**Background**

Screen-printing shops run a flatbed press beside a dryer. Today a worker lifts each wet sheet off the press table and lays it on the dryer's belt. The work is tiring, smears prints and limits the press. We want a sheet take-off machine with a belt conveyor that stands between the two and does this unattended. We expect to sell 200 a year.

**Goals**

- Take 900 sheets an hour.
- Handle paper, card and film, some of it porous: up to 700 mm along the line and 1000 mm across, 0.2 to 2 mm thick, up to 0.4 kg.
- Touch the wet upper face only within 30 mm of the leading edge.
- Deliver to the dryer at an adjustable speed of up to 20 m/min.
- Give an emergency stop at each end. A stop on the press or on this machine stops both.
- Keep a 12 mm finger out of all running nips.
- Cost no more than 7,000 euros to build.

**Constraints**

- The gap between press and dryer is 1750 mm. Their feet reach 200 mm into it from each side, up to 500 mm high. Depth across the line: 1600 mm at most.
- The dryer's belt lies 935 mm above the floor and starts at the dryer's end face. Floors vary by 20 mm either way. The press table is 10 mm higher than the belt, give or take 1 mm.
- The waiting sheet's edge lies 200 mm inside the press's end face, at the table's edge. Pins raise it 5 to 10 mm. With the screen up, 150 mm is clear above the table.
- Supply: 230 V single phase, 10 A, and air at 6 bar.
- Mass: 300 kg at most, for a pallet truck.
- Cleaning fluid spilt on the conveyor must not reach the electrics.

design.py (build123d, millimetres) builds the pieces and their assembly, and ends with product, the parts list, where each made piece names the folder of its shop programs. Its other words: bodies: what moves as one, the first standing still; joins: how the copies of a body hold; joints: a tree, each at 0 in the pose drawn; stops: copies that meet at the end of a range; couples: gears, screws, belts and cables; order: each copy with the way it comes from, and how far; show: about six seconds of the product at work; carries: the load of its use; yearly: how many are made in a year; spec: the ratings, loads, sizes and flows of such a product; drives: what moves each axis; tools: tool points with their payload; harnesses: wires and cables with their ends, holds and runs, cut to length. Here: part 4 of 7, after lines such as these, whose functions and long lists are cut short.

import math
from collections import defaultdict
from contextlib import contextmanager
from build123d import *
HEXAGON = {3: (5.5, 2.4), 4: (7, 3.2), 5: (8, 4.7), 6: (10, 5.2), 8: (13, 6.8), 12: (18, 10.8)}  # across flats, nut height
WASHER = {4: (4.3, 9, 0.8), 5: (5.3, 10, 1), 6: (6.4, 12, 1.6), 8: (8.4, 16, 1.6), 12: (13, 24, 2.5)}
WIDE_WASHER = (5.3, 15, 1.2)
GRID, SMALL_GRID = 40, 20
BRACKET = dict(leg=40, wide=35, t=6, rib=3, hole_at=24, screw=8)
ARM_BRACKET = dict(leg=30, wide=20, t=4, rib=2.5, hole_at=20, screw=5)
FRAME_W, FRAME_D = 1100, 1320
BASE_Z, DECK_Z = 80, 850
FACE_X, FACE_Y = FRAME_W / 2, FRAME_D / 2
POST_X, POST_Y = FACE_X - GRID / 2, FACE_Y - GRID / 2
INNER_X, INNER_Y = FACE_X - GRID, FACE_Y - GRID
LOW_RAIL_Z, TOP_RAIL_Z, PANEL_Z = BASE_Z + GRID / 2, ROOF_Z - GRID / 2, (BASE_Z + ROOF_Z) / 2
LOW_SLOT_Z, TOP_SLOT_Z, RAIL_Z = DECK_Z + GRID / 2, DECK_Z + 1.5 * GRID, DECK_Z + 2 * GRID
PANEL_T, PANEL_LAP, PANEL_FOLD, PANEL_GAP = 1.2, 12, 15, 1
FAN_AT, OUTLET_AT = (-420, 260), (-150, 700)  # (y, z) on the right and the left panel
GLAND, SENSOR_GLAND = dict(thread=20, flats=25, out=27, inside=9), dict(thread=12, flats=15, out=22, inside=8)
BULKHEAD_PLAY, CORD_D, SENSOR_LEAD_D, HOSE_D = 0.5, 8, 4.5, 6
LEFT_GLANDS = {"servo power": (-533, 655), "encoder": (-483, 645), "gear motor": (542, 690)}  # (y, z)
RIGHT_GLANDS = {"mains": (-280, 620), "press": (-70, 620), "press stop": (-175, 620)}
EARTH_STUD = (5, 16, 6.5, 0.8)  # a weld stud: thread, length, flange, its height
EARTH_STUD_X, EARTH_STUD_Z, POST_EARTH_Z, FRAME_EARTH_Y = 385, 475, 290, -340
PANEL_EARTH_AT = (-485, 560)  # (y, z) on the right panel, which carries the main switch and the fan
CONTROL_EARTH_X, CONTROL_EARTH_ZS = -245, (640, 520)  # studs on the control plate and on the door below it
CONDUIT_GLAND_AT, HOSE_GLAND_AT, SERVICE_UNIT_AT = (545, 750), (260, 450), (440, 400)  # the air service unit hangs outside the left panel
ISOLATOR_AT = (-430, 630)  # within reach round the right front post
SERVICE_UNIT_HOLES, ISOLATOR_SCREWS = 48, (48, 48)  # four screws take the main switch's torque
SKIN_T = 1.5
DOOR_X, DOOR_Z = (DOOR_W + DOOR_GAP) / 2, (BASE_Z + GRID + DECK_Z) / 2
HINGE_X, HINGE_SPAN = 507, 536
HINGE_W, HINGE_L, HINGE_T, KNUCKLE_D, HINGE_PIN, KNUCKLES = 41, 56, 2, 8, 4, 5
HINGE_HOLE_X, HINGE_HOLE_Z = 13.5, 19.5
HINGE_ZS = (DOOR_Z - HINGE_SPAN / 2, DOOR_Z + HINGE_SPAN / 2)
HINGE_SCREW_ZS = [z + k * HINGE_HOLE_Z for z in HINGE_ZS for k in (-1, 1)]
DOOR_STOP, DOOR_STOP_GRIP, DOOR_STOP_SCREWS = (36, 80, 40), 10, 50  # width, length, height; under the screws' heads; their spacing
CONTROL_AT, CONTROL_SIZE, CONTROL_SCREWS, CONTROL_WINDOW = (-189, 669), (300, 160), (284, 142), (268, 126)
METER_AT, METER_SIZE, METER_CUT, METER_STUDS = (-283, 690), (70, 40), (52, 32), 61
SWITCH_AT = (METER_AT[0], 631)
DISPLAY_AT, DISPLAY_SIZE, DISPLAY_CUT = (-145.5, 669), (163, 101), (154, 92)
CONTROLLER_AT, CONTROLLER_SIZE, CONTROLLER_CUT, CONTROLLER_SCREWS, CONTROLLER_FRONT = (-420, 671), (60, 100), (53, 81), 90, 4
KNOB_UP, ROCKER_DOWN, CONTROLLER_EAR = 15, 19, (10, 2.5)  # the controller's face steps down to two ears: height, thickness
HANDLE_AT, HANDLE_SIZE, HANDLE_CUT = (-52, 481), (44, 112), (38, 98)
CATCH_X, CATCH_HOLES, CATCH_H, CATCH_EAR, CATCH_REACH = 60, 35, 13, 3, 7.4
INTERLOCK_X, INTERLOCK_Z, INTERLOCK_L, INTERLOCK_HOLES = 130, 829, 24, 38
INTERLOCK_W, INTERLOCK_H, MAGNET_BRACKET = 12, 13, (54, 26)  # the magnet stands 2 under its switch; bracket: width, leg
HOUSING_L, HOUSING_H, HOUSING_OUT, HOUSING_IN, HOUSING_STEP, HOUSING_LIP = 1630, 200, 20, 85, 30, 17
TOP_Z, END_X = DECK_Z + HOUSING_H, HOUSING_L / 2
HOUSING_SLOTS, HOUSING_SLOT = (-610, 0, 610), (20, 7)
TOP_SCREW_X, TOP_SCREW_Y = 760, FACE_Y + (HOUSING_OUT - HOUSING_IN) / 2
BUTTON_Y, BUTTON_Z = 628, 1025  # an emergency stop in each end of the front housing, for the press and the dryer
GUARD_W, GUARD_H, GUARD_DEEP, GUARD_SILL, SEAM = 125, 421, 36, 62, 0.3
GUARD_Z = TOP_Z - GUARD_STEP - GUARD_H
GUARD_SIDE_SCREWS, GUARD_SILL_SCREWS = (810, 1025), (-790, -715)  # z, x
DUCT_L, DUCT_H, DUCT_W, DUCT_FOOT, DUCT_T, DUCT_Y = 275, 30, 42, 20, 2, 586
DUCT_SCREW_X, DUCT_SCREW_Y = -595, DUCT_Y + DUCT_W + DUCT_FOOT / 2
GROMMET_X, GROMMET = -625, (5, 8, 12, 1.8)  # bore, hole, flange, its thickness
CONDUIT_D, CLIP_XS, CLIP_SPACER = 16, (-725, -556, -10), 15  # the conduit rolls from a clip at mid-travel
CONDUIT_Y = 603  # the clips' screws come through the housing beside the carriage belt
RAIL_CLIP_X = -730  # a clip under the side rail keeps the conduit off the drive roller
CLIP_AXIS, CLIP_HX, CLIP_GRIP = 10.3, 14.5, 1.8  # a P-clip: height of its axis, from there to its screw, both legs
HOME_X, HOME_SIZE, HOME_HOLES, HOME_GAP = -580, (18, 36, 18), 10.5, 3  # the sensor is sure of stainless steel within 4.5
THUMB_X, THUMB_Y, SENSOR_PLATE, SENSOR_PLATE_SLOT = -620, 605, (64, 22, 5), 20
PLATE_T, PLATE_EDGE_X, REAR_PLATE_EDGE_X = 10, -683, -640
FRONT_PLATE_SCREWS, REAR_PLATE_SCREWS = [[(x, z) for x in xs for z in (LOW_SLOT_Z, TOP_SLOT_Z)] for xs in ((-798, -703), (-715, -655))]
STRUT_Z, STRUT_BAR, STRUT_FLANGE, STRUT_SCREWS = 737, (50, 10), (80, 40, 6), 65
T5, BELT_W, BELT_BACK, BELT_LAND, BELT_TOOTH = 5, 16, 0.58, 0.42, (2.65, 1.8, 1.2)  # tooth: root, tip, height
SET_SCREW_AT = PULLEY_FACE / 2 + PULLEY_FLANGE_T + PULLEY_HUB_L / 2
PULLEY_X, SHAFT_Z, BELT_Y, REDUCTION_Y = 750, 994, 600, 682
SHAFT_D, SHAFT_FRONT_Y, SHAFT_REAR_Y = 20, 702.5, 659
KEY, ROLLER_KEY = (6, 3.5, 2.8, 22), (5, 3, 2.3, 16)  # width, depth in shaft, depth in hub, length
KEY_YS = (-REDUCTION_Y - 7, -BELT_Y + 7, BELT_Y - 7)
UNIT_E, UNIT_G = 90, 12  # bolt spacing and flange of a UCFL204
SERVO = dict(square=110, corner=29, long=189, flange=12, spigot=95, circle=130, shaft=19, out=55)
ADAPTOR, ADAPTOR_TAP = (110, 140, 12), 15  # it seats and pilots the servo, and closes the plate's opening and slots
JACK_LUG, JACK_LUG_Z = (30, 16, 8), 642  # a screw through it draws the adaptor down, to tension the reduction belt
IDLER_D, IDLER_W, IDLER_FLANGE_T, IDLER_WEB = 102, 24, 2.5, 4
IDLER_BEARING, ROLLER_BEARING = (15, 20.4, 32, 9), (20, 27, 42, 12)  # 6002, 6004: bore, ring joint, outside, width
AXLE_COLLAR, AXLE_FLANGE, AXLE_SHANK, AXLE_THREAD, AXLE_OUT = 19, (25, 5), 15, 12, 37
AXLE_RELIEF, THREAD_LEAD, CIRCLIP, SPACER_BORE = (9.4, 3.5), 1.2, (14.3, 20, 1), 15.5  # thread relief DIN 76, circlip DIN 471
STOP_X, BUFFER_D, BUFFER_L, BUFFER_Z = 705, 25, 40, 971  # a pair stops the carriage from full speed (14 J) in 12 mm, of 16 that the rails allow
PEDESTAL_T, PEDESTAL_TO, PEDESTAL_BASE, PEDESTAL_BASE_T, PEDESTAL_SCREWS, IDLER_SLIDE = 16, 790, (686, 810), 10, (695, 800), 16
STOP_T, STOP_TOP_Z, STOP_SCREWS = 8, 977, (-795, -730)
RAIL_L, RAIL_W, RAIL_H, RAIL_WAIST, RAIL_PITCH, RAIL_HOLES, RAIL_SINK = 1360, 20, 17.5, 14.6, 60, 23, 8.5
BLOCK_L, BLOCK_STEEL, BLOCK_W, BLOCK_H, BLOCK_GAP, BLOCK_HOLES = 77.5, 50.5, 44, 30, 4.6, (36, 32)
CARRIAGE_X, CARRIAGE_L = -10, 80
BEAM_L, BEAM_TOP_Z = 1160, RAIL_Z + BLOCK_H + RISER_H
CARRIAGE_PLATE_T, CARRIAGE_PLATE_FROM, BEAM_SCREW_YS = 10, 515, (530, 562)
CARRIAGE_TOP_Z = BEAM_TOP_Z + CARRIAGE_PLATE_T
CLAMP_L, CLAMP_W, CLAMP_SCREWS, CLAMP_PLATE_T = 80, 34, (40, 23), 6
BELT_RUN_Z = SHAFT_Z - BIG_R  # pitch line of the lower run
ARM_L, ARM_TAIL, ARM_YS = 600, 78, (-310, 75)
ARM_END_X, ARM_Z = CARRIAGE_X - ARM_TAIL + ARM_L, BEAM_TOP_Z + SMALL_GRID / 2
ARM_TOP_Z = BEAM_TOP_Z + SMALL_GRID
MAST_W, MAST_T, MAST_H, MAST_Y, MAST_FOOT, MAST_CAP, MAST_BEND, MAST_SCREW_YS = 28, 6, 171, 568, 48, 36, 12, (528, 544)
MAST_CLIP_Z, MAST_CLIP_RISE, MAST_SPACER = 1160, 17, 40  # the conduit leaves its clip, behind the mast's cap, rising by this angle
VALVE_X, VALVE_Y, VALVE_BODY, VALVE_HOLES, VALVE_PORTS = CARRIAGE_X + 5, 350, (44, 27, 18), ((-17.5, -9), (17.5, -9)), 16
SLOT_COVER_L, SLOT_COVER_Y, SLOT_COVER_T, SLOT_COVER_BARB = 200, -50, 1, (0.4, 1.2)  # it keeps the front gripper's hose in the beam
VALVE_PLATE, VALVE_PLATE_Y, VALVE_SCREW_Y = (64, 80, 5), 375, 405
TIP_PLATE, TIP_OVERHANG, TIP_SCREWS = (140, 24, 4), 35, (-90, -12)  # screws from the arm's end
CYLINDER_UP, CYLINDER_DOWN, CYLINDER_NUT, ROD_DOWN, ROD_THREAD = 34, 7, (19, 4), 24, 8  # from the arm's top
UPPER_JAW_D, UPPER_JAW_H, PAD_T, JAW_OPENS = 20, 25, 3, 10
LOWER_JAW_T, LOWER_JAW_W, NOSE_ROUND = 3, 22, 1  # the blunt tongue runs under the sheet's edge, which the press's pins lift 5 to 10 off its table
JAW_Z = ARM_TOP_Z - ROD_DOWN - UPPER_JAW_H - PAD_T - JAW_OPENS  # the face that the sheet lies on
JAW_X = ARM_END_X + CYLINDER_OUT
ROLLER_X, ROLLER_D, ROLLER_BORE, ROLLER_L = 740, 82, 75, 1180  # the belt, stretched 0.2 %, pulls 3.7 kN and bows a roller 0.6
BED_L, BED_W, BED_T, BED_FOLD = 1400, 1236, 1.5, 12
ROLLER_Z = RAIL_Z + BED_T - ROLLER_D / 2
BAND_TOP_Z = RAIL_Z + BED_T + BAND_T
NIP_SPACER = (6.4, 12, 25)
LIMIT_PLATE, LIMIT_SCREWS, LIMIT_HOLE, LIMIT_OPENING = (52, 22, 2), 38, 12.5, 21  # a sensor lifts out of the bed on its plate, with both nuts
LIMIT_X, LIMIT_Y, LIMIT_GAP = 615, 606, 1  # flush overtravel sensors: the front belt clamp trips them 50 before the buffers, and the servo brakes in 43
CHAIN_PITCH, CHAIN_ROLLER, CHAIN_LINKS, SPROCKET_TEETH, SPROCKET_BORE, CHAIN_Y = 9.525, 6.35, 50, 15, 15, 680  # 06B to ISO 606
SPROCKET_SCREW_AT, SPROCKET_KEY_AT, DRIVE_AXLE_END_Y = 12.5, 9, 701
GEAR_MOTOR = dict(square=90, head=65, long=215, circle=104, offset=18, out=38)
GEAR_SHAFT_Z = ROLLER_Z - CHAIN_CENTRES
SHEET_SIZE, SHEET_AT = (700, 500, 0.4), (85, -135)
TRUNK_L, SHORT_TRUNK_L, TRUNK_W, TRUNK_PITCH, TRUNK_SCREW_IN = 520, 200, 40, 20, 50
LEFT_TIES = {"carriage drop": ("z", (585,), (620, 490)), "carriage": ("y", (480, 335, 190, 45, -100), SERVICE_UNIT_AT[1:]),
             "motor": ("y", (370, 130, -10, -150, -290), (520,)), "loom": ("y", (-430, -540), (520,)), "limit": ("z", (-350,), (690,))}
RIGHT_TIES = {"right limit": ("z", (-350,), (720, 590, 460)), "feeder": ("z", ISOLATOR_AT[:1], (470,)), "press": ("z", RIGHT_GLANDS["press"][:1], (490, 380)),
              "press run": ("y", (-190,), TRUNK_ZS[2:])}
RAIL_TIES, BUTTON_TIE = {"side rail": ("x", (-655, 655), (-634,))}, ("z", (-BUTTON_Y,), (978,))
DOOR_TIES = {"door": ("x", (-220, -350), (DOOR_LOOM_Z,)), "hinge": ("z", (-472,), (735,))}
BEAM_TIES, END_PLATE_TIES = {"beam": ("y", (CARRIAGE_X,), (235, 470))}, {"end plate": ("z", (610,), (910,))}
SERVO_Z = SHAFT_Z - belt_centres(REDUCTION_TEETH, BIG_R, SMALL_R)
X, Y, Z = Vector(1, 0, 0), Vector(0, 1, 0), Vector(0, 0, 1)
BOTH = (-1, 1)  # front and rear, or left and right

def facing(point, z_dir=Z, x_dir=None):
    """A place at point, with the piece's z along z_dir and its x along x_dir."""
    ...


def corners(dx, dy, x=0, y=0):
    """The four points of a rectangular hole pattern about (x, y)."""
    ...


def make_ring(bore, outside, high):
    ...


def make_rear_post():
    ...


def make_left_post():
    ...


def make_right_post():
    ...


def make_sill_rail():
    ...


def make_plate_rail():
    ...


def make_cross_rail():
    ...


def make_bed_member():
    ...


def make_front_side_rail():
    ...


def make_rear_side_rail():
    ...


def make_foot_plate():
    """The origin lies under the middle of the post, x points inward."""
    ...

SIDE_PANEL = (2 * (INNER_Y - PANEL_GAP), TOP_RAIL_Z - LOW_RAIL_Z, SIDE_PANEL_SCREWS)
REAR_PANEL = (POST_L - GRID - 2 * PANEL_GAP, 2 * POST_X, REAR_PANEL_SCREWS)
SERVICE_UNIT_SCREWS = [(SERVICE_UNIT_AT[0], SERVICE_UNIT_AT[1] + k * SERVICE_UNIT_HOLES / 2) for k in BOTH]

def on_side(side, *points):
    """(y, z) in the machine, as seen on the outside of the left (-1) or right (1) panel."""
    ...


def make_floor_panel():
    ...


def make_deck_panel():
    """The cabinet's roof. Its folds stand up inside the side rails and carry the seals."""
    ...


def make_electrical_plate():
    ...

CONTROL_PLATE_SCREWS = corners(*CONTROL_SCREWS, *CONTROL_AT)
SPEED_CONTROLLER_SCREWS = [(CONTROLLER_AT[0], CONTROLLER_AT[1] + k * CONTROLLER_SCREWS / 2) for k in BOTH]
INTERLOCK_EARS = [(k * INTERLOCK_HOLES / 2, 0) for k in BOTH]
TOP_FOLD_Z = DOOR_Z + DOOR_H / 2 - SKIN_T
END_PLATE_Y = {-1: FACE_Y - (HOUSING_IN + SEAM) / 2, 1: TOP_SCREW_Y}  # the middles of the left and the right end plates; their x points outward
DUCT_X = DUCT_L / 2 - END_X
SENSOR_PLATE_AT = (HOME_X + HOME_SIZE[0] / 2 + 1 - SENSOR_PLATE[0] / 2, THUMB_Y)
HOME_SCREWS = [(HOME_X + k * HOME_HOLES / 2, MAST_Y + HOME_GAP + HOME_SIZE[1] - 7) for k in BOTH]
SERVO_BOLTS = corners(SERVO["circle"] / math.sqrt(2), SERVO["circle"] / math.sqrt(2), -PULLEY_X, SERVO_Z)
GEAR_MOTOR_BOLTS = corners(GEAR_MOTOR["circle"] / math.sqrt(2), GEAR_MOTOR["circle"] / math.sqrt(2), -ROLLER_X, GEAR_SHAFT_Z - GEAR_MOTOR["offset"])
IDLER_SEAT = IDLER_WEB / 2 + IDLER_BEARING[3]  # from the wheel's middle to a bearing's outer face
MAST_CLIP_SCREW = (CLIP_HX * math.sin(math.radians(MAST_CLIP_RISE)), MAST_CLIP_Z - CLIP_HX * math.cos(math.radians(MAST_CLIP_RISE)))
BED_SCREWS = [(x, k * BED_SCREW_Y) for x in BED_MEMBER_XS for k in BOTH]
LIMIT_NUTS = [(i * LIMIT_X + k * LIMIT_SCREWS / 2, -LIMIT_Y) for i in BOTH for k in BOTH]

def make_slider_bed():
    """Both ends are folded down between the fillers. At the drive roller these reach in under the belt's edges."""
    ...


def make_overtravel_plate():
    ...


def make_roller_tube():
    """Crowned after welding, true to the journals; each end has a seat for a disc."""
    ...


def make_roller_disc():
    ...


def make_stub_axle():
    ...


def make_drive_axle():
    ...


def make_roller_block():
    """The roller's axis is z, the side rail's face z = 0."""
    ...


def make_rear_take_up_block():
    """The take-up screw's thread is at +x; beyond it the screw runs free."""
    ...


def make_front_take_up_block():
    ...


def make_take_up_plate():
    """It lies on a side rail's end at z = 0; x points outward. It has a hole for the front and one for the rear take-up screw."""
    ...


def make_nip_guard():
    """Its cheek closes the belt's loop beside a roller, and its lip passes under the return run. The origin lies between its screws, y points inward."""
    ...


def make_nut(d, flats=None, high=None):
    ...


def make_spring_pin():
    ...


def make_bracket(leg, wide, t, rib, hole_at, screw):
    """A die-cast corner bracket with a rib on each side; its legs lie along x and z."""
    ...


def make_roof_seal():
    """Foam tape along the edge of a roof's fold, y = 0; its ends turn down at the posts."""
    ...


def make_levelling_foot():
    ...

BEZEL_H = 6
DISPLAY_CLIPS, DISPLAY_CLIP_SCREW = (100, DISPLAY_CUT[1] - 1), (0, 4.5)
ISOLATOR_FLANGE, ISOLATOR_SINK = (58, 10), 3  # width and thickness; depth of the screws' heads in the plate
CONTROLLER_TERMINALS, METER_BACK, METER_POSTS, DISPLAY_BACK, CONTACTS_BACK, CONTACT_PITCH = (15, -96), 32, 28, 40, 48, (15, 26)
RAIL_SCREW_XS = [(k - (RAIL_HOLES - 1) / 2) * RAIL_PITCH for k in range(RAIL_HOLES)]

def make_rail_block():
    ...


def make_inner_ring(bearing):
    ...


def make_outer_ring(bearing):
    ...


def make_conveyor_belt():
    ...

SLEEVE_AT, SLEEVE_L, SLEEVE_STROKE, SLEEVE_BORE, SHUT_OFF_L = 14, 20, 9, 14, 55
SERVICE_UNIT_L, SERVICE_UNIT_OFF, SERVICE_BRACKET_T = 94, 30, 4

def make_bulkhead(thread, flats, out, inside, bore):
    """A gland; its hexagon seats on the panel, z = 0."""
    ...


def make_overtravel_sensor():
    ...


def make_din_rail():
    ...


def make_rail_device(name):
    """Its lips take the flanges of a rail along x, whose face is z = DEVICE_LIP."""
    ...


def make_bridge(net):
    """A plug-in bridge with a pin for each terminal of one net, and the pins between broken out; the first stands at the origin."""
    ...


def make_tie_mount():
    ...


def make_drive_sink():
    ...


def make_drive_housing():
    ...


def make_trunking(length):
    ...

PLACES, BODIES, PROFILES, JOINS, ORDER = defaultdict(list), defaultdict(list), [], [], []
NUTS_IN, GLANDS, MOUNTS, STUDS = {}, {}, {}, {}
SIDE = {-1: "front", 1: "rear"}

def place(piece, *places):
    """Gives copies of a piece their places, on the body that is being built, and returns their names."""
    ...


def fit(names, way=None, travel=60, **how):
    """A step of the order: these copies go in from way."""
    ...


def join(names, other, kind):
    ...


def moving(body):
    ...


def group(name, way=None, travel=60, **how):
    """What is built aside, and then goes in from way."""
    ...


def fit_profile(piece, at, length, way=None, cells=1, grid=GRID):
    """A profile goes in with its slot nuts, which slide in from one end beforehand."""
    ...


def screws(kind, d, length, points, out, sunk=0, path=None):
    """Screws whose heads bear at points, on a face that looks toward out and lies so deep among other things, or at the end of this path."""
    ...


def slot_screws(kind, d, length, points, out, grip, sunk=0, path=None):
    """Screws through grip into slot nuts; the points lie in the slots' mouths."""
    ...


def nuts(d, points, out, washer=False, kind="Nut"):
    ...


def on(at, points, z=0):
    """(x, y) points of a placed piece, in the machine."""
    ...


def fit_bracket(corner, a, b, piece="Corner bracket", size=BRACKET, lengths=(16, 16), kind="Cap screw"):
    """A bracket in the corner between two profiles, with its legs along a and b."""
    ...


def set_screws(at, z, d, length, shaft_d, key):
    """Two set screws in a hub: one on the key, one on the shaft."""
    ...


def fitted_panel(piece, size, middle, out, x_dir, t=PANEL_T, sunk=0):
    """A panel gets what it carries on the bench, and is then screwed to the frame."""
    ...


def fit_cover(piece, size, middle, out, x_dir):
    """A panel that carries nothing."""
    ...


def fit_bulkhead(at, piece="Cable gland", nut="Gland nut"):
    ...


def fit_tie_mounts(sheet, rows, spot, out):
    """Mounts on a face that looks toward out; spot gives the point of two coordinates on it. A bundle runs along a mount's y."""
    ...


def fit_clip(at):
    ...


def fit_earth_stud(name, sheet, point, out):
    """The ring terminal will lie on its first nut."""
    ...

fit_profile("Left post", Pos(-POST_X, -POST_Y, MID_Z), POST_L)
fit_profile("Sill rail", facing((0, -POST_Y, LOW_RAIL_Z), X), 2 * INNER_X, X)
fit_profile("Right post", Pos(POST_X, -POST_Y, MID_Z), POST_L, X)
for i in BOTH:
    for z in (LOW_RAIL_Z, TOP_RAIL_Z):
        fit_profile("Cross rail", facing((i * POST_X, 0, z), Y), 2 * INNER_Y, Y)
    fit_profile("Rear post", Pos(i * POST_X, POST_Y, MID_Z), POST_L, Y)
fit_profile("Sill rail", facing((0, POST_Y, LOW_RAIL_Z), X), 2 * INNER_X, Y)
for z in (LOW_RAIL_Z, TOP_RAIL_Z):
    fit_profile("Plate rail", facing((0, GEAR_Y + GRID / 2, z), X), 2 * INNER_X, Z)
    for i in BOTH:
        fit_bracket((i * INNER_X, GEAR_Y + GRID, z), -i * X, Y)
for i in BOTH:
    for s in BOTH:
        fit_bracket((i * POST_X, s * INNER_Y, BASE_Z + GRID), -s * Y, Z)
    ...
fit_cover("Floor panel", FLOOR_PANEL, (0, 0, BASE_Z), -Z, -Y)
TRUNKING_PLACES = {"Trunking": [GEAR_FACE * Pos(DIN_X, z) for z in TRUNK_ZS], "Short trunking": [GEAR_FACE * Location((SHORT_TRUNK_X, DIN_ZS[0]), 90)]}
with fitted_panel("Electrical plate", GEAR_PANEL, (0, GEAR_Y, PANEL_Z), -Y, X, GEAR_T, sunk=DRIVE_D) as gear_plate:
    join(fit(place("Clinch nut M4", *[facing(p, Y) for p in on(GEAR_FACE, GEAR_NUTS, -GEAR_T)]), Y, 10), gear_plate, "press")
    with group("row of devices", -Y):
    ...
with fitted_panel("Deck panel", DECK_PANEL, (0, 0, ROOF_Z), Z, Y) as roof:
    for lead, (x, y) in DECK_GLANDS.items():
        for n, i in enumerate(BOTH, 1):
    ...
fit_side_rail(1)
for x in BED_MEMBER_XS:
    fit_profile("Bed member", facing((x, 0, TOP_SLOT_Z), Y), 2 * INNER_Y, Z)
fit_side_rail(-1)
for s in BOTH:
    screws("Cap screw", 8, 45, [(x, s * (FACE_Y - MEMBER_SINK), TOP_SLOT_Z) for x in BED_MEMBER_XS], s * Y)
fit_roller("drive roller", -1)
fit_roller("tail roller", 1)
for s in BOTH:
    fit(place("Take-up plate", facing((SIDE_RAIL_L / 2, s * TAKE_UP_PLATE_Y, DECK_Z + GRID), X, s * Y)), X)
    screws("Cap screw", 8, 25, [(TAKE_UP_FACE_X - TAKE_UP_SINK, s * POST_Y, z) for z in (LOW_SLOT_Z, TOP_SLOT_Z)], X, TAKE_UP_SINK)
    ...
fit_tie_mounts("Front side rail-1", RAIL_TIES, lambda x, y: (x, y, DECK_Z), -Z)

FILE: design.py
with group("bed with its nuts", Z):
    bed, = fit(place("Slider bed", Pos(0, 0, RAIL_Z + BED_T)))
    join(fit(place("Clinch nut M5", *[facing((x, y, RAIL_Z), -Z) for x, y in LIMIT_NUTS]), -Z, 10), bed, "press")
slot_screws("Button screw", 6, 12, [(x, y, RAIL_Z) for x, y in BED_SCREWS], Z, BED_T)
FLAG_Z, LIMIT_PLATE_Z = BELT_RUN_Z - BELT_BACK - CLAMP_PLATE_T, RAIL_Z + BED_T + LIMIT_PLATE[2]

for i in BOTH:
    with group(f"overtravel sensor {len(PLACES['Overtravel sensor']) + 1}", Z):
        fit(place("Overtravel sensor", Pos(i * LIMIT_X, -LIMIT_Y, FLAG_Z - LIMIT_GAP)))
        fit(place("Sensor nut", facing((i * LIMIT_X, -LIMIT_Y, RAIL_Z + BED_T), -Z)), Z, 20)
        fit(place("Overtravel plate", Pos(i * LIMIT_X, -LIMIT_Y, RAIL_Z + BED_T)), Z, 20)
        fit(place("Sensor nut", Pos(i * LIMIT_X, -LIMIT_Y, LIMIT_PLATE_Z)), Z, 20)
screws("Button screw", 5, 8, [(x, y, LIMIT_PLATE_Z) for x, y in LIMIT_NUTS], Z)
fit(place("Conveyor belt", facing((0, 0, ROLLER_Z), Y)), in_place="wound")  # it is drawn round both rollers, and a pin joins its laced ends; the lacing is left off

# Guide rails, buffers and idlers
for s in BOTH:
    with moving("carriage"):
        runner = place("Rail block", Pos(CARRIAGE_X, s * POST_Y, RAIL_Z))
    fit(place("Guide rail", Pos(0, s * POST_Y, RAIL_Z)), Z)
    slot_screws("Cap screw", 5, 20, [(x, s * POST_Y, RAIL_Z) for x in RAIL_SCREW_XS], Z, RAIL_H - RAIL_SINK)
    fit(runner, -X, RAIL_L / 2 + BLOCK_L)
    fit(place(f"{SIDE[s].title()} pedestal", Pos(PULLEY_X, s * INNER_Y, RAIL_Z)), Z)
    slot_screws("Black cap screw", 6, 20, [(x, s * POST_Y, RAIL_Z) for x in PEDESTAL_SCREWS], Z, PEDESTAL_BASE_T)
    fit(place("Buffer", facing((STOP_X, s * (INNER_Y + PEDESTAL_T / 2), BUFFER_Z), -X)), -X)
    hub = facing((PULLEY_X, s * BELT_Y, SHAFT_Z), s * Y)
    with group(f"{SIDE[s]} idler", -s * Y):
        axle, = place("Idler axle", hub)
        with moving(f"{SIDE[s]} idler"):
            wheel, = fit(place("Idler wheel", hub))
        spacer = place("Idler spacer", hub * Pos(0, 0, -IDLER_WEB / 2))
        for k in BOTH:
            seat = facing((PULLEY_X, s * BELT_Y + k * IDLER_WEB / 2, SHAFT_Z), k * Y)
            with moving(f"{SIDE[s]} idler"):
                outer = place("Idler bearing outer ring", seat)
            inner = place("Idler bearing inner ring", seat)
            fit(inner + outer, k * Y, 20)
            join(outer, wheel, "press")
            join(inner, axle, "press")
            if k < 0:
                fit(spacer, Y, 20)
        fit([axle], s * Y)
        fit(place("Circlip", hub * Pos(0, 0, -IDLER_SEAT - CIRCLIP[2])), -s * Y, 10)
    nuts(AXLE_THREAD, [(PULLEY_X, s * (INNER_Y + PEDESTAL_T), SHAFT_Z)], s * Y, washer=True, kind="Lock nut")
    screws("Black cap screw", 6, 45, [(PEDESTAL_TO, s * (INNER_Y + PEDESTAL_T / 2), SHAFT_Z)], X)


# Drive plates, cross shaft and motors
def fit_drive_plate(s, piece, plate_screws):
    seat = facing((-PULLEY_X, s * FACE_Y, SHAFT_Z), -s * Y, -s * X)
    fit(place("Stop bracket", Pos(-STOP_X, s * POST_Y, RAIL_Z)), s * Y)
    slot_screws("Cap screw", 6, 18, [(x, s * POST_Y, RAIL_Z) for x in STOP_SCREWS], Z, STOP_T)
    fit(place("Buffer", facing((-STOP_X, s * POST_Y, BUFFER_Z), X)), X)
    with group(f"{SIDE[s]} drive plate", s * Y, 100):
        plate, = fit(place(piece, facing(seat.position, -Y)))
        join(fit(place("Housing stay", facing((-TOP_SCREW_X, s * FACE_Y, TOP_Z - SKIN_T), Z, -s * X)), -s * Y), plate, "weld")
        if s < 0:
            join(fit(place("Strut lug", facing((PLATE_EDGE_X, -FACE_Y, STRUT_Z), X)), Y), plate, "weld")
            join(fit(place("Jack lug", Pos(-PULLEY_X, -FACE_Y, JACK_LUG_Z)), Y), plate, "weld")
        with moving("cross shaft"):
            inner = place("Flange bearing inner ring", seat)
        fit(place("Flange bearing", seat) + place("Flange bearing outer ring", seat) + inner, -s * Y)
        screws("Cap screw", 10, 22, on(seat, [(k * UNIT_E / 2, 0) for k in BOTH], UNIT_G), -s * Y)
    slot_screws("Countersunk screw", 8, 20, [(x, s * FACE_Y, z) for x, z in plate_screws], s * Y, PLATE_T)


def fit_shaft_pulley(y, hub_way, key_y, way):
    at = facing((-PULLEY_X, y, SHAFT_Z), hub_way, Z)
    join(fit(place("Shaft key", facing((-PULLEY_X, key_y, SHAFT_Z + SHAFT_D / 2 - KEY[1]), Z, Y)), Z, 20), "Cross shaft-1", "press")
    fit(place("Large pulley", at), way, 130)
    set_screws(at, SET_SCREW_AT, 6, 16, SHAFT_D, KEY)


fit_drive_plate(1, "Gear motor plate", REAR_PLATE_SCREWS)
with moving("cross shaft"), group("cross shaft", -Y):
    fit(place("Cross shaft", facing((-PULLEY_X, 0, SHAFT_Z), Y, Z)))
    for s, key_y in zip(BOTH, KEY_YS[1:]):
        fit_shaft_pulley(s * BELT_Y, -s * Y, key_y, s * Y)
# These belts are cut from the roll, and so are changed with the cross shaft in place. Their ends butt in the clamps; drawn as loops
for s in BOTH:
    fit(place("Carriage belt", facing((-PULLEY_X, s * BELT_Y, SHAFT_Z), Y)), in_place="wound")
fit_drive_plate(-1, "Servo plate", FRONT_PLATE_SCREWS)
with moving("cross shaft"):
    fit_shaft_pulley(-REDUCTION_Y, -Y, KEY_YS[0], -Y)

STRUT_ENDS = [facing((-FACE_X, -POST_Y, STRUT_Z), -X, Z), facing((PLATE_EDGE_X, -POST_Y, STRUT_Z), X, Z)]
with group("strut", -Y):
    fit(place("Strut bar", facing(((PLATE_EDGE_X - FACE_X) / 2, -POST_Y, STRUT_Z), -Y)))
    for end in STRUT_ENDS:
        join(fit(place("Strut flange", end), -end.z_axis.direction), "Strut bar-1", "weld")
STRUT_HOLES = [(k * STRUT_SCREWS / 2, 0) for k in BOTH]
slot_screws("Black cap screw", 6, 16, on(STRUT_ENDS[0], STRUT_HOLES), -X, STRUT_FLANGE[2])
screws("Black cap screw", 6, 16, on(STRUT_ENDS[1], STRUT_HOLES, STRUT_FLANGE[2]), X)

SERVO_Y = ADAPTOR[2] - FACE_Y
SERVO_FACE = facing((-PULLEY_X, SERVO_Y, SERVO_Z), -Y, Z)
with moving("servo rotor"):
    ROTOR = place("Servo motor shaft", SERVO_FACE)
with group("servo motor with its screws", Y):
    fit(place("Servo motor case", SERVO_FACE) + ROTOR)
    screws("Cap screw", 8, 50, [(x, SERVO_Y + SERVO["flange"], z) for x, z in SERVO_BOLTS], Y, SERVO["long"])
    fit(place("Servo adaptor", facing((-PULLEY_X, -FACE_Y, SERVO_Z), Y, -X)), -Y)
nuts(8, [(x, -FACE_Y - PLATE_T, z) for x, z in SERVO_BOLTS], -Y, washer=True, kind="Lock nut")
with moving("servo rotor"):
    MOTOR_PULLEY = SERVO_FACE * Pos(0, 0, REDUCTION_Y + SERVO_Y)
    fit(place("Small pulley", MOTOR_PULLEY), -Y)
    set_screws(MOTOR_PULLEY, SET_SCREW_AT, 6, 8, SERVO["shaft"], KEY)
fit(place("Reduction belt", facing((-PULLEY_X, -REDUCTION_Y, SHAFT_Z), Y, -Z)), in_place="wound")  # endless: it goes over the pulleys with the motor slid up
screws("Cap screw", 6, 30, [(-PULLEY_X, ADAPTOR[2] / 2 - FACE_Y, JACK_LUG_Z)], -Z)

with moving("gear motor output"):
    OUTPUT = place("Gear motor shaft", facing((-ROLLER_X, FACE_Y, GEAR_SHAFT_Z), Y, -Z))
fit(place("Gear motor case", facing((-ROLLER_X, FACE_Y, GEAR_SHAFT_Z), Y, -X)) + OUTPUT, -Y)
screws("Cap screw", 6, 90, [(x, FACE_Y - GEAR_MOTOR["head"], z) for x, z in GEAR_MOTOR_BOLTS], -Y, GEAR_MOTOR["long"])
nuts(6, [(x, FACE_Y + PLATE_T, z) for x, z in GEAR_MOTOR_BOLTS], Y, washer=True, kind="Lock nut")
with moving("drive roller"):
    join(fit(place("Roller key", facing((-ROLLER_X, CHAIN_Y + SPROCKET_KEY_AT, ROLLER_Z + SPROCKET_BORE / 2 - ROLLER_KEY[1]), Z, Y)), Z, 20), "Drive axle-1", "press")
for body, z, key_way in (("drive roller", ROLLER_Z, Z), ("gear motor output", GEAR_SHAFT_Z, -Z)):
    with moving(body):
        at = facing((-ROLLER_X, CHAIN_Y, z), Y, key_way)
        fit(place("Sprocket", at), Y)
        set_screws(at, SPROCKET_SCREW_AT, 5, 8, SPROCKET_BORE, ROLLER_KEY)
fit(place("Roller chain", facing((-ROLLER_X, CHAIN_Y, ROLLER_Z), Y, -Z)), in_place="wound")  # closed with its connecting link

# Carriage, arms, grippers and valve
VALVE_AT = Vector(VALVE_X, VALVE_Y, BEAM_TOP_Z + VALVE_PLATE[2])
SPOOL_AT = VALVE_AT + Z * VALVE_BODY[2] / 2
VALVE_OUTLET, VALVE_SUPPLY, VALVE_EXHAUST = [VALVE_AT + (x, k * VALVE_BODY[1] / 2, VALVE_BODY[2] / 2) for x, k in ((0, -1), (-VALVE_PORTS / 2, 1), (VALVE_PORTS / 2, 1))]
with moving("carriage"):
    for s in BOTH:
        fit(place("Riser", Pos(CARRIAGE_X, s * POST_Y, RAIL_Z + BLOCK_H)), Z)
        fit(place("Belt clamp", Pos(CARRIAGE_X, s * BELT_Y, BELT_RUN_Z + BELT_LAND)), path=[[0, 0, 5], [0, -60 * s, 0]])
        fit(place("Clamp plate", Pos(CARRIAGE_X, s * BELT_Y, FLAG_Z)), -s * Y)
    with group("beam with arms", Z, 150):
        fit_profile("Beam", facing((CARRIAGE_X, 0, BEAM_TOP_Z - GRID / 2), Y, Z), BEAM_L, cells=2)
        for s, y in zip(BOTH, ARM_YS):
            fit_profile("Arm", facing((ARM_END_X - ARM_L / 2, y, ARM_Z), X), ARM_L, Z, grid=SMALL_GRID)
            for i in BOTH:
                fit_bracket((CARRIAGE_X + i * GRID, y, BEAM_TOP_Z), i * X, -Z, "Arm bracket", ARM_BRACKET, (10, 14), "Thread lock cap screw")
            fit(place("Lower jaw", Pos(ARM_END_X, y, ARM_Z)), X)
            fit(place("Washer M5", facing((ARM_END_X + LOWER_JAW_T, y, ARM_Z), X)), X, 20)
            screws("Thread lock hexagon bolt", 5, 16, [(ARM_END_X + LOWER_JAW_T + WASHER[5][2], y, ARM_Z)], X)  # an open spanner reaches it from either side, behind the cylinder
            fit(place("Tip plate", Pos(ARM_END_X, y, ARM_TOP_Z)), Z)
            slot_screws("Thread lock button screw", 5, 10, [(ARM_END_X + x, y, ARM_TOP_Z) for x in TIP_SCREWS], Z, TIP_PLATE[2])
            tip = Pos(JAW_X, y, ARM_TOP_Z)
            with group(f"{SIDE[s]} cylinder", Z):
                with moving(f"{SIDE[s]} jaw"):
                    rod = place("Cylinder rod", tip)
                fit(place("Cylinder body", tip) + rod)
                fit(place("Cylinder nut", tip * facing((0, 0, TIP_PLATE[2]), Z, Y)), -Z)
            fit(place("Cylinder nut", tip * facing((0, 0, 0), -Z, Y)), path=[[0, 0, -40], [60, 0, 0]])
            with moving(f"{SIDE[s]} jaw"), group(f"{SIDE[s]} upper jaw", path=[[0, 0, -ROD_THREAD - 0.5], [60, 0, 0]]):
                jaw, = fit(place("Upper jaw", Pos(JAW_X, y, JAW_Z + JAW_OPENS + PAD_T)))  # screwed against the rod's shoulder, with thread lock
                join(fit(place("Jaw pad", Pos(JAW_X, y, JAW_Z + JAW_OPENS)), -Z), jaw, "glue")
            fit(place("Throttle elbow", tip * facing((0, 0, CYLINDER_UP), Z, -X)), Z)
        fit(place("Valve plate", Pos(CARRIAGE_X, VALVE_PLATE_Y, BEAM_TOP_Z)), Z)
        slot_screws("Thread lock button screw", 5, 16, [(CARRIAGE_X + k * GRID / 2, VALVE_SCREW_Y, BEAM_TOP_Z) for k in BOTH], Z, VALVE_PLATE[2])
        fit_tie_mounts("Beam-1", BEAM_TIES, lambda x, y: (x, y, BEAM_TOP_Z), Z)
        with group("valve", Z):
            with moving("valve spool"):
                spool = place("Valve spool", facing(SPOOL_AT, X))
            fit(place("Solenoid valve", Pos(VALVE_AT)) + place("Valve coil", Pos(VALVE_AT)) + spool)
            fit(place("Branch tee", facing(VALVE_OUTLET, -Y)), -Y)
            fit(place("Valve fitting", facing(VALVE_SUPPLY, Y)), Y)
            fit(place("Silencer", facing(VALVE_EXHAUST, Y)), Y)
        screws("Thread lock cap screw", 3, 22, on(Pos(VALVE_AT), VALVE_HOLES, VALVE_BODY[2]), Z)
    for s in BOTH:
        at = facing((CARRIAGE_X, s * POST_Y, BEAM_TOP_Z), Z, s * X)
        fit(place("Carriage plate", at), s * Y, 160)
        screws("Cap screw", 5, 45, on(at, corners(*BLOCK_HOLES), CARRIAGE_PLATE_T), Z)
        screws("Thread lock cap screw", 5, 60, on(at, corners(*CLAMP_SCREWS, 0, BELT_Y - POST_Y), CARRIAGE_PLATE_T), Z)
        slot_screws("Cap screw", 6, 20, [(CARRIAGE_X + k * GRID / 2, s * y, BEAM_TOP_Z) for k in BOTH for y in BEAM_SCREW_YS], Z, CARRIAGE_PLATE_T)

# Side panels with their glands, air supply, fan and main switch
WALL = {i: facing((i * (FACE_X + PANEL_T), 0, PANEL_Z), i * X, i * Y) for i in BOTH}


def on_wall(i, point, z=0):
    return WALL[i] * Pos(*on_side(i, point)[0], z)


with fitted_panel("Left panel", SIDE_PANEL, (-FACE_X, 0, PANEL_Z), -X, -Y) as wall:
    GLANDS.update({cable: fit_bulkhead(on_wall(-1, point)) for cable, point in LEFT_GLANDS.items()})
    GLANDS["conduit"] = fit_bulkhead(on_wall(-1, CONDUIT_GLAND_AT), "Conduit gland")
    GLANDS["hose"] = fit_bulkhead(on_wall(-1, HOSE_GLAND_AT), "Hose gland", "Sensor gland nut")
    fit_tie_mounts(wall, LEFT_TIES, lambda y, z: (-FACE_X, y, z), X)
    join(fit(place("Outlet filter", on_wall(-1, OUTLET_AT)), -X), wall, "snap")
    with group("air service unit", -X):
        SERVICE_UNIT = on_wall(-1, SERVICE_UNIT_AT)
        fit(place("Air service unit", SERVICE_UNIT))
        SHUT_OFF, outlet = [SERVICE_UNIT * facing((k * SERVICE_UNIT_L / 2, 0, SERVICE_UNIT_OFF), k * X) for k in BOTH]
        with moving("air shut-off"):
            sleeve = place("Shut-off sleeve", SHUT_OFF * Pos(0, 0, SLEEVE_AT))
        fit(place("Shut-off valve", SHUT_OFF) + sleeve, Y)
        fit(place("Inlet fitting", SHUT_OFF * Pos(0, 0, SHUT_OFF_L)), Y)
        fit(place("Outlet fitting", outlet), -Y)
    screws("Button screw", 5, 16, [(-FACE_X, y, z) for y, z in SERVICE_UNIT_SCREWS], X)
    nuts(5, [on_wall(-1, point, SERVICE_BRACKET_T).position for point in SERVICE_UNIT_SCREWS], -X, kind="Lock nut")
with fitted_panel("Right panel", SIDE_PANEL, (FACE_X, 0, PANEL_Z), X, Y) as wall:
    fit_earth_stud("right panel", wall, (FACE_X, *PANEL_EARTH_AT), -X)
    GLANDS.update({cable: fit_bulkhead(on_wall(1, point)) for cable, point in RIGHT_GLANDS.items()})
    fit_tie_mounts(wall, RIGHT_TIES, lambda y, z: (FACE_X, y, z), -X)
    join(fit(place("Filter fan", on_wall(1, FAN_AT)), X, 100), wall, "snap")
    with moving("main switch"):
        ISOLATOR_HANDLE = place("Main switch handle", on_wall(1, ISOLATOR_AT))
    fit(place("Main switch plate", on_wall(1, ISOLATOR_AT)) + ISOLATOR_HANDLE, X)
    fit(place("Main switch body", on_wall(1, ISOLATOR_AT, -PANEL_T)), -X)
    screws("Pan screw", 4, 12, on(on_wall(1, ISOLATOR_AT), corners(*ISOLATOR_SCREWS), BEZEL_H - ISOLATOR_SINK), X, ISOLATOR_SINK)

# Door catches, interlock switches and door stops
for i in BOTH:
    catch, switch = [facing((i * x, -POST_Y, DECK_Z), -Z) for x in (CATCH_X, INTERLOCK_X)]
    fit(place("Magnetic catch", catch), -Z)
    slot_screws("Pan screw", 4, 12, on(catch, [(k * CATCH_HOLES / 2, 0) for k in BOTH]), -Z, CATCH_EAR)
    fit(place("Door switch", switch), -Z)
    slot_screws("Button screw", 5, 12, on(switch, INTERLOCK_EARS), -Z, CATCH_EAR, INTERLOCK_H)
    fit(place("Door stop", facing((i * POST_X, -FACE_Y, DOOR_Z), -Y, -i * X)), -Y)
    slot_screws("Black cap screw", 6, 20, [(i * POST_X, -FACE_Y, DOOR_Z + k * DOOR_STOP_SCREWS / 2) for k in BOTH], -Y, DOOR_STOP_GRIP, DOOR_STOP[2] - DOOR_STOP_GRIP)

# Housings, guards, mast and conduit duct
CLIP_SCREWS = [(x, CONDUIT_Y + CLIP_HX) for x in CLIP_XS]
END = {-1: "left", 1: "right"}
BUTTON_AT = {i: facing((i * END_X, -BUTTON_Y, BUTTON_Z), i * X, i * Y) for i in BOTH}


def fit_stop_button(i):
    with moving(f"{END[i]} stop"):
        mushroom = place("Emergency stop button", BUTTON_AT[i])
    fit(place("Emergency stop bezel", BUTTON_AT[i]) + mushroom, i * X)
    fit(place("Stop contact block", BUTTON_AT[i] * Pos(0, 0, -SKIN_T)), -i * X)
    fit_tie_mounts(f"{END[i].title()} button plate-1", {f"{END[i]} button": BUTTON_TIE}, lambda y, z: (i * (END_X - SKIN_T), y, z), -i * X)


for s, guard in ((-1, "Belt guard"), (1, "Chain guard")):
    with group(f"{SIDE[s]} housing", path=[[0, 3 * s, 0], [0, 0, HOUSING_H + 20]]):
        channel, = fit(place(f"{SIDE[s].title()} housing", Pos(0, s * FACE_Y, DECK_Z)))
        for i in BOTH:
            at = facing((i * END_X - (i + s) * SKIN_T / 2, s * END_PLATE_Y[i], DECK_Z + HOUSING_H / 2), s * X, s * Y)
            join(fit(place(END[i].title() + (" end plate" if s > 0 else " button plate"), at), i * X), channel, "weld")
            if s < 0:
                fit_stop_button(i)
        if s > 0:
            clinched = place("Clinch nut M5", *[facing((x, y, TOP_Z - SKIN_T), -Z) for x, y in CLIP_SCREWS + [(DUCT_SCREW_X, DUCT_SCREW_Y)]])
            join(fit(clinched, -Z, 10), channel, "press")
    fit(place("Black washer M6", *[facing((x, s * (FACE_Y + SKIN_T), LOW_SLOT_Z), s * Y) for x in HOUSING_SLOTS]), s * Y, 25)
    slot_screws("Black cap screw", 6, 14, [(x, s * FACE_Y, LOW_SLOT_Z) for x in HOUSING_SLOTS], s * Y, SKIN_T + WASHER[6][2])
    screws("Button screw", 5, 10, [(i * TOP_SCREW_X, s * TOP_SCREW_Y, TOP_Z) for i in BOTH if i > 0 or s < 0], Z)
    fit(place(guard, facing((GUARD_W / 2 - END_X, s * (FACE_Y + PLATE_T + GUARD_DEEP), GUARD_Z + GUARD_H / 2), s * Y, -s * X)), s * Y, 80)
    screws("Button screw", 4, 8, [(-END_X, s * (FACE_Y + PLATE_T / 2), z) for z in GUARD_SIDE_SCREWS], -X)
    screws("Button screw", 4, 8, [(x, s * (FACE_Y + PLATE_T / 2), GUARD_Z) for x in GUARD_SILL_SCREWS], -Z)

CONDUIT_WAY = X.rotate(Axis.Y, -MAST_CLIP_RISE)
with moving("carriage"):
    fit(place("Mast", Pos(CARRIAGE_X, MAST_Y, CARRIAGE_TOP_Z)), Z)
    screws("Thread lock button screw", 5, 12, [(CARRIAGE_X, y, CARRIAGE_TOP_Z + MAST_T) for y in MAST_SCREW_YS], Z)
    SPACER_AT = Vector(CARRIAGE_X + MAST_CLIP_SCREW[0], MAST_Y, MAST_CLIP_SCREW[1])
    fit(place("Wide washer M5", facing(SPACER_AT - Y * MAST_T, -Y)), -Y, 20)
    screws("Black cap screw", 5, 60, [SPACER_AT - Y * (MAST_T + WIDE_WASHER[2])], -Y)
    fit(place("Mast spacer", facing(SPACER_AT, Y)), Y)
    MAST_CLIP = fit_clip(facing((CARRIAGE_X, MAST_Y + MAST_SPACER, MAST_CLIP_Z), Y, Y.cross(CONDUIT_WAY)))
    fit(place("Lock nut M5", facing(SPACER_AT + Y * (MAST_SPACER + CLIP_GRIP), Y, CONDUIT_WAY)), Y, 25)  # a flat lies toward the clip, and the screw is turned
DUCT_CLIPS = [fit_clip(facing((x, CONDUIT_Y, TOP_Z), Z, Y)) for x in CLIP_XS]
screws("Cap screw", 5, 8, [(x, y, TOP_Z + CLIP_GRIP) for x, y in CLIP_SCREWS], Z, CONDUIT_D)
fit_tie_mounts("Left end plate-1", END_PLATE_TIES, lambda y, z: (-END_X, y, z), -X)
fit(place("Clip spacer", facing((RAIL_CLIP_X, POST_Y, DECK_Z), -Z)), -Z, 20)
RAIL_CLIP = fit_clip(facing((RAIL_CLIP_X, POST_Y - CLIP_HX, DECK_Z - CLIP_SPACER), -Z, Y))
slot_screws("Cap screw", 5, 25, [(RAIL_CLIP_X, POST_Y, DECK_Z)], -Z, CLIP_SPACER + CLIP_GRIP, CONDUIT_D)
GROMMET_AT = Vector(GROMMET_X, DUCT_Y + DUCT_W, TOP_Z + DUCT_H / 2)
with group("conduit duct", Z):
    duct, = fit(place("Conduit duct", Pos(DUCT_X, DUCT_Y, TOP_Z)))
    join(fit(place("Clinch nut M5", facing((THUMB_X, THUMB_Y, TOP_Z + DUCT_H - DUCT_T), -Z)), -Z, DUCT_H), duct, "press")
    fit(place("Grommet", facing(GROMMET_AT, Y)), Y, 20)
screws("Button screw", 5, 10, [(x, DUCT_SCREW_Y, TOP_Z + DUCT_T) for x in (-TOP_SCREW_X, DUCT_SCREW_X)], Z)
HOME_Z = TOP_Z + DUCT_H + SENSOR_PLATE[2]
fit(place("Sensor plate", Pos(*SENSOR_PLATE_AT, TOP_Z + DUCT_H)), Z)
fit(place("Thumb screw", Pos(THUMB_X, THUMB_Y, HOME_Z)), Z)
fit(place("Home sensor", Pos(HOME_X, MAST_Y + HOME_GAP, HOME_Z)), Z)
screws("Pan screw", 3, 22, [(x, y, HOME_Z + HOME_SIZE[2]) for x, y in HOME_SCREWS], Z)

# Once the cabinet is wired: trunking lids
for piece, places in TRUNKING_PLACES.items():
    for trunking, at in zip(TRUNKINGS[piece], places):
        join(fit(place(f"{piece} lid", at), -Y, 20), trunking, "snap")

# Doors
DOOR_FACE = facing((0, -FACE_Y, 0), -Y)
PLATE_FACE = DOOR_FACE * Pos(0, 0, SKIN_T)
KNOB_AT = DOOR_FACE * Pos(CONTROLLER_AT[0], CONTROLLER_AT[1] + KNOB_UP, CONTROLLER_FRONT)
ROCKER_AT = DOOR_FACE * Pos(CONTROLLER_AT[0], CONTROLLER_AT[1] - ROCKER_DOWN, CONTROLLER_FRONT - 1)
ROCKER_THROW, KNOB_POINTS = 24, 45

def fit_controls():
    join(fit(place("Recessed handle", DOOR_FACE * Pos(*HANDLE_AT)), -Y), "Left door-1", "snap")
    with moving("speed knob"):
        knob = place("Speed knob", KNOB_AT * Rot(0, 0, KNOB_POINTS))
    with moving("run rocker"):
        rocker = place("Run rocker", ROCKER_AT * Rot(-ROCKER_THROW / 2, 0, 0))
    fit(place("Speed controller", DOOR_FACE * Pos(*CONTROLLER_AT)) + knob + rocker, -Y, 120)
    screws("Pan screw", 4, 12, on(DOOR_FACE, SPEED_CONTROLLER_SCREWS, CONTROLLER_EAR[1]), -Y)
    with group("control plate with its stud", -Y):
        plate, = fit(place("Control plate", DOOR_FACE * Pos(*CONTROL_AT)))
        fit_earth_stud("control plate", plate, (CONTROL_EARTH_X, -FACE_Y, CONTROL_EARTH_ZS[0]), Y)
    screws("Pan screw", 4, 12, on(PLATE_FACE, CONTROL_PLATE_SCREWS), -Y)
    nuts(4, on(DOOR_FACE, SPEED_CONTROLLER_SCREWS + CONTROL_PLATE_SCREWS, -SKIN_T), Y, kind="Lock nut")
    meter, display, switch = [PLATE_FACE * Pos(*at) for at in (METER_AT, DISPLAY_AT, SWITCH_AT)]
    fit([place(piece, meter)[0] for piece in ("Voltmeter", "Voltmeter dial", "Voltmeter glass")], -Y)
    nuts(3, on(meter, [(k * METER_STUDS / 2, 0) for k in BOTH], -SKIN_T), Y)
    fit([place(piece, display)[0] for piece in ("Text display", "Display window", "Display screen", "Display keypad")], -Y)
    for x, z in corners(*DISPLAY_CLIPS):
        at = display * Location((x, z), 0 if z > 0 else 180)
        join(fit(place("Display clip", at), path=[[0, 0, math.copysign(4, z)], [0, 60, 0]]), "Text display-1", "clamp")
        screws("Pan screw", 4, 20, on(at, [DISPLAY_CLIP_SCREW], -SKIN_T - 20), Y, DISPLAY_BACK)
    with moving("power knob"):
        handle = place("Power switch knob", switch * Rot(0, 0, KNOB_POINTS))
    fit(place("Power switch bezel", switch) + handle, -Y)
    fit(place("Power contact block", switch * Pos(0, 0, -SKIN_T)), Y)


for i, name in ((-1, "Left door"), (1, "Right door")):
    magnet = facing((i * INTERLOCK_X, -POST_Y - CATCH_REACH, INTERLOCK_Z), Y)
    hinges = [facing((i * HINGE_X, -FACE_Y, z), -Y, -i * X) for z in HINGE_ZS]
    fixed_leaves = place("Hinge fixed leaf", *hinges)
    leaf_screws = [(i * (HINGE_X - HINGE_HOLE_X), z) for z in HINGE_SCREW_ZS]
    with moving(name.lower()), group(name.lower(), -Y, 150):
        leaf, = fit(place(name, DOOR_FACE * Pos(i * DOOR_X, DOOR_Z)))
        join(fit(place("Strike", Pos(i * CATCH_X, -POST_Y - CATCH_REACH, TOP_FOLD_Z)), Y), leaf, "weld")
        fit_earth_stud(name.lower(), leaf, (i * EARTH_STUD_X, SKIN_T - FACE_Y, EARTH_STUD_Z), Y)
        if i < 0:
            fit_earth_stud("under the controls", leaf, (CONTROL_EARTH_X, SKIN_T - FACE_Y, CONTROL_EARTH_ZS[1]), Y)
        with group(f"magnet bracket of the {name.lower()}", Y):
            bracket, = fit(place("Magnet bracket", Pos(i * INTERLOCK_X, -POST_Y - CATCH_REACH, TOP_FOLD_Z)))
            join(fit(place("Clinch nut M5", *[facing(p, -Y) for p in on(magnet, INTERLOCK_EARS, -SKIN_T)]), -Y, 20), bracket, "press")
        join([bracket], leaf, "weld")
        fit(place("Door magnet", magnet), Y)
        screws("Button screw", 5, 8, on(magnet, INTERLOCK_EARS, CATCH_EAR), Y, INTERLOCK_H)
        for fixed, at in zip(fixed_leaves, hinges):
            fit([fixed] + place("Hinge door leaf", at), -Y)
        screws("Button screw", 5, 12, on(DOOR_FACE, leaf_screws, HINGE_T), -Y)
        nuts(5, on(DOOR_FACE, leaf_screws, -SKIN_T), Y, kind="Lock nut")
        if i < 0:
            fit_controls()
            fit_tie_mounts(leaf, DOOR_TIES, lambda x, z: (x, SKIN_T - FACE_Y, z), Y)
    HINGE_SCREWS = screws("Button screw", 5, 8, on(DOOR_FACE, [(i * (HINGE_X + HINGE_HOLE_X), z) for z in HINGE_SCREW_ZS], HINGE_T), -Y)

# Once the doors are wired: earth points, slot cover and rear panel
FRAME_EARTH, POST_EARTHS = Vector(-POST_X, FRAME_EARTH_Y, BASE_Z + GRID), [Vector(i * INNER_X, -POST_Y, POST_EARTH_Z) for i in BOTH]
for _, body, seat, out in STUDS.values():  # a ring lies between two nuts
    with moving(body):
        nuts(EARTH_STUD[0], [seat - out * HEXAGON[EARTH_STUD[0]][1]], out)
        nuts(EARTH_STUD[0], [seat], out, washer=True)
EARTH_SCREWS = []
for point, out, inward in zip((*POST_EARTHS, FRAME_EARTH), (X, -X, Z), (X, -X, X)):
    from_behind = [list(20 * out), list(60 * inward), [0, FRAME_D, 0]]
    fit(place("Contact washer", facing(point, out)), path=from_behind)  # its teeth cut through the anodising
    EARTH_SCREWS += slot_screws("Button screw", 6, 12, [point], out, WASHER[6][2], path=from_behind)
with moving("carriage"):
    join(fit(place("Slot cover", Pos(CARRIAGE_X + GRID / 2, SLOT_COVER_Y, BEAM_TOP_Z)), Z, 20), "Beam-1", "snap")
fit_cover("Rear panel", REAR_PANEL, (0, FACE_Y, DOOR_Z), Y, Z)
with moving("sheet"):
    fit(place("Printed sheet", Pos(*SHEET_AT, BAND_TOP_Z)), X, HOUSING_L)


def copies(piece, shape):
    return [at * shape for at in PLACES[piece]]


if __name__ == "__main__":
    assembly = Compound(children=[
        *copies("Left post", make_left_post()),  # Left post
        *copies("Sill rail", make_sill_rail()),  # Sill rail
        *copies("Right post", make_right_post()),  # Right post
        *copies("Cross rail", make_cross_rail()),  # Cross rail
        *copies("Rear post", make_rear_post()),  # Rear post
        *copies("Plate rail", make_plate_rail()),  # Plate rail
        *copies("Corner bracket", make_bracket(**BRACKET)),  # Corner bracket
        *copies("Foot plate", make_foot_plate()),  # Foot plate
        *copies("Levelling foot", make_levelling_foot()),  # Levelling foot
        *copies("Floor panel", make_floor_panel()),  # Floor panel
        *copies("Deck panel", make_deck_panel()),  # Deck panel
        *copies("Roof seal", make_roof_seal()),  # Roof seal
        *copies("Cable gland", make_bulkhead(**GLAND, bore=CORD_D)),  # Cable gland
        *copies("Gland nut", make_nut(GLAND["thread"], 26, 6)),  # Gland nut
        *copies("Electrical plate", make_electrical_plate()),  # Electrical plate
        *copies("DIN rail", make_din_rail()),  # DIN rail
        *copies("End stop", make_rail_device("End stop")),  # End stop
        *copies("Relay", make_rail_device("Relay")),  # Relay
        *copies("PLC", make_rail_device("PLC")),  # PLC
        *copies("Safety relay", make_rail_device("Safety relay")),  # Safety relay
        *copies("Fuse terminal", make_rail_device("Fuse terminal")),  # Fuse terminal
        *copies("Power supply", make_rail_device("Power supply")),  # Power supply
        *copies("Contactor", make_rail_device("Contactor")),  # Contactor
        *copies("Branch breaker", make_rail_device("Branch breaker")),  # Branch breaker
        *copies("Main breaker", make_rail_device("Main breaker")),  # Main breaker
        *copies("Terminal", make_rail_device("Terminal")),  # Terminal
        *copies("Earth terminal", make_rail_device("Earth terminal")),  # Earth terminal
        *copies("Short bridge", make_bridge("L_ON")),  # Short bridge
        *copies("Middle bridge", make_bridge("N1")),  # Middle bridge
        *copies("Long bridge", make_bridge("N_ON")),  # Long bridge
        *copies("Trunking", make_trunking(TRUNK_L)),  # Trunking
        *copies("Short trunking", make_trunking(SHORT_TRUNK_L)),  # Short trunking
        *copies("Servo drive sink", make_drive_sink()),  # Servo drive sink
        *copies("Servo drive housing", make_drive_housing()),  # Servo drive housing
        *copies("Sensor gland", make_bulkhead(**SENSOR_GLAND, bore=SENSOR_LEAD_D)),  # Sensor gland
        *copies("Sensor gland nut", make_nut(SENSOR_GLAND["thread"], 17, 5)),  # Sensor gland nut
        *copies("Tie mount", make_tie_mount()),  # Tie mount
        *copies("Rear side rail", make_rear_side_rail()),  # Rear side rail
        *copies("Bed member", make_bed_member()),  # Bed member
        *copies("Drive axle", make_drive_axle()),  # Drive axle
        *copies("Roller disc", make_roller_disc()),  # Roller disc
        *copies("Roller tube", make_roller_tube()),  # Roller tube
        *copies("Roller bearing inner ring", make_inner_ring(ROLLER_BEARING)),  # Roller bearing inner ring
        *copies("Roller bearing outer ring", make_outer_ring(ROLLER_BEARING)),  # Roller bearing outer ring
        *copies("Roller block", make_roller_block()),  # Roller block
        *copies("Front side rail", make_front_side_rail()),  # Front side rail
        *copies("Stub axle", make_stub_axle()),  # Stub axle
        *copies("Spring pin", make_spring_pin()),  # Spring pin
        *copies("Front take-up block", make_front_take_up_block()),  # Front take-up block
        *copies("Rear take-up block", make_rear_take_up_block()),  # Rear take-up block
        *copies("Take-up plate", make_take_up_plate()),  # Take-up plate
        *copies("Nip guard", make_nip_guard()),  # Nip guard
        *copies("Guard spacer", make_ring(*NIP_SPACER)),  # Guard spacer
        *copies("Slider bed", make_slider_bed()),  # Slider bed
        *copies("Overtravel sensor", make_overtravel_sensor()),  # Overtravel sensor
        *copies("Overtravel plate", make_overtravel_plate()),  # Overtravel plate
        *copies("Sensor nut", make_nut(12, 17, 4)),  # Sensor nut
        *copies("Conveyor belt", make_conveyor_belt()),  # Conveyor belt
        *copies("Rail block", make_rail_block()),  # Rail block
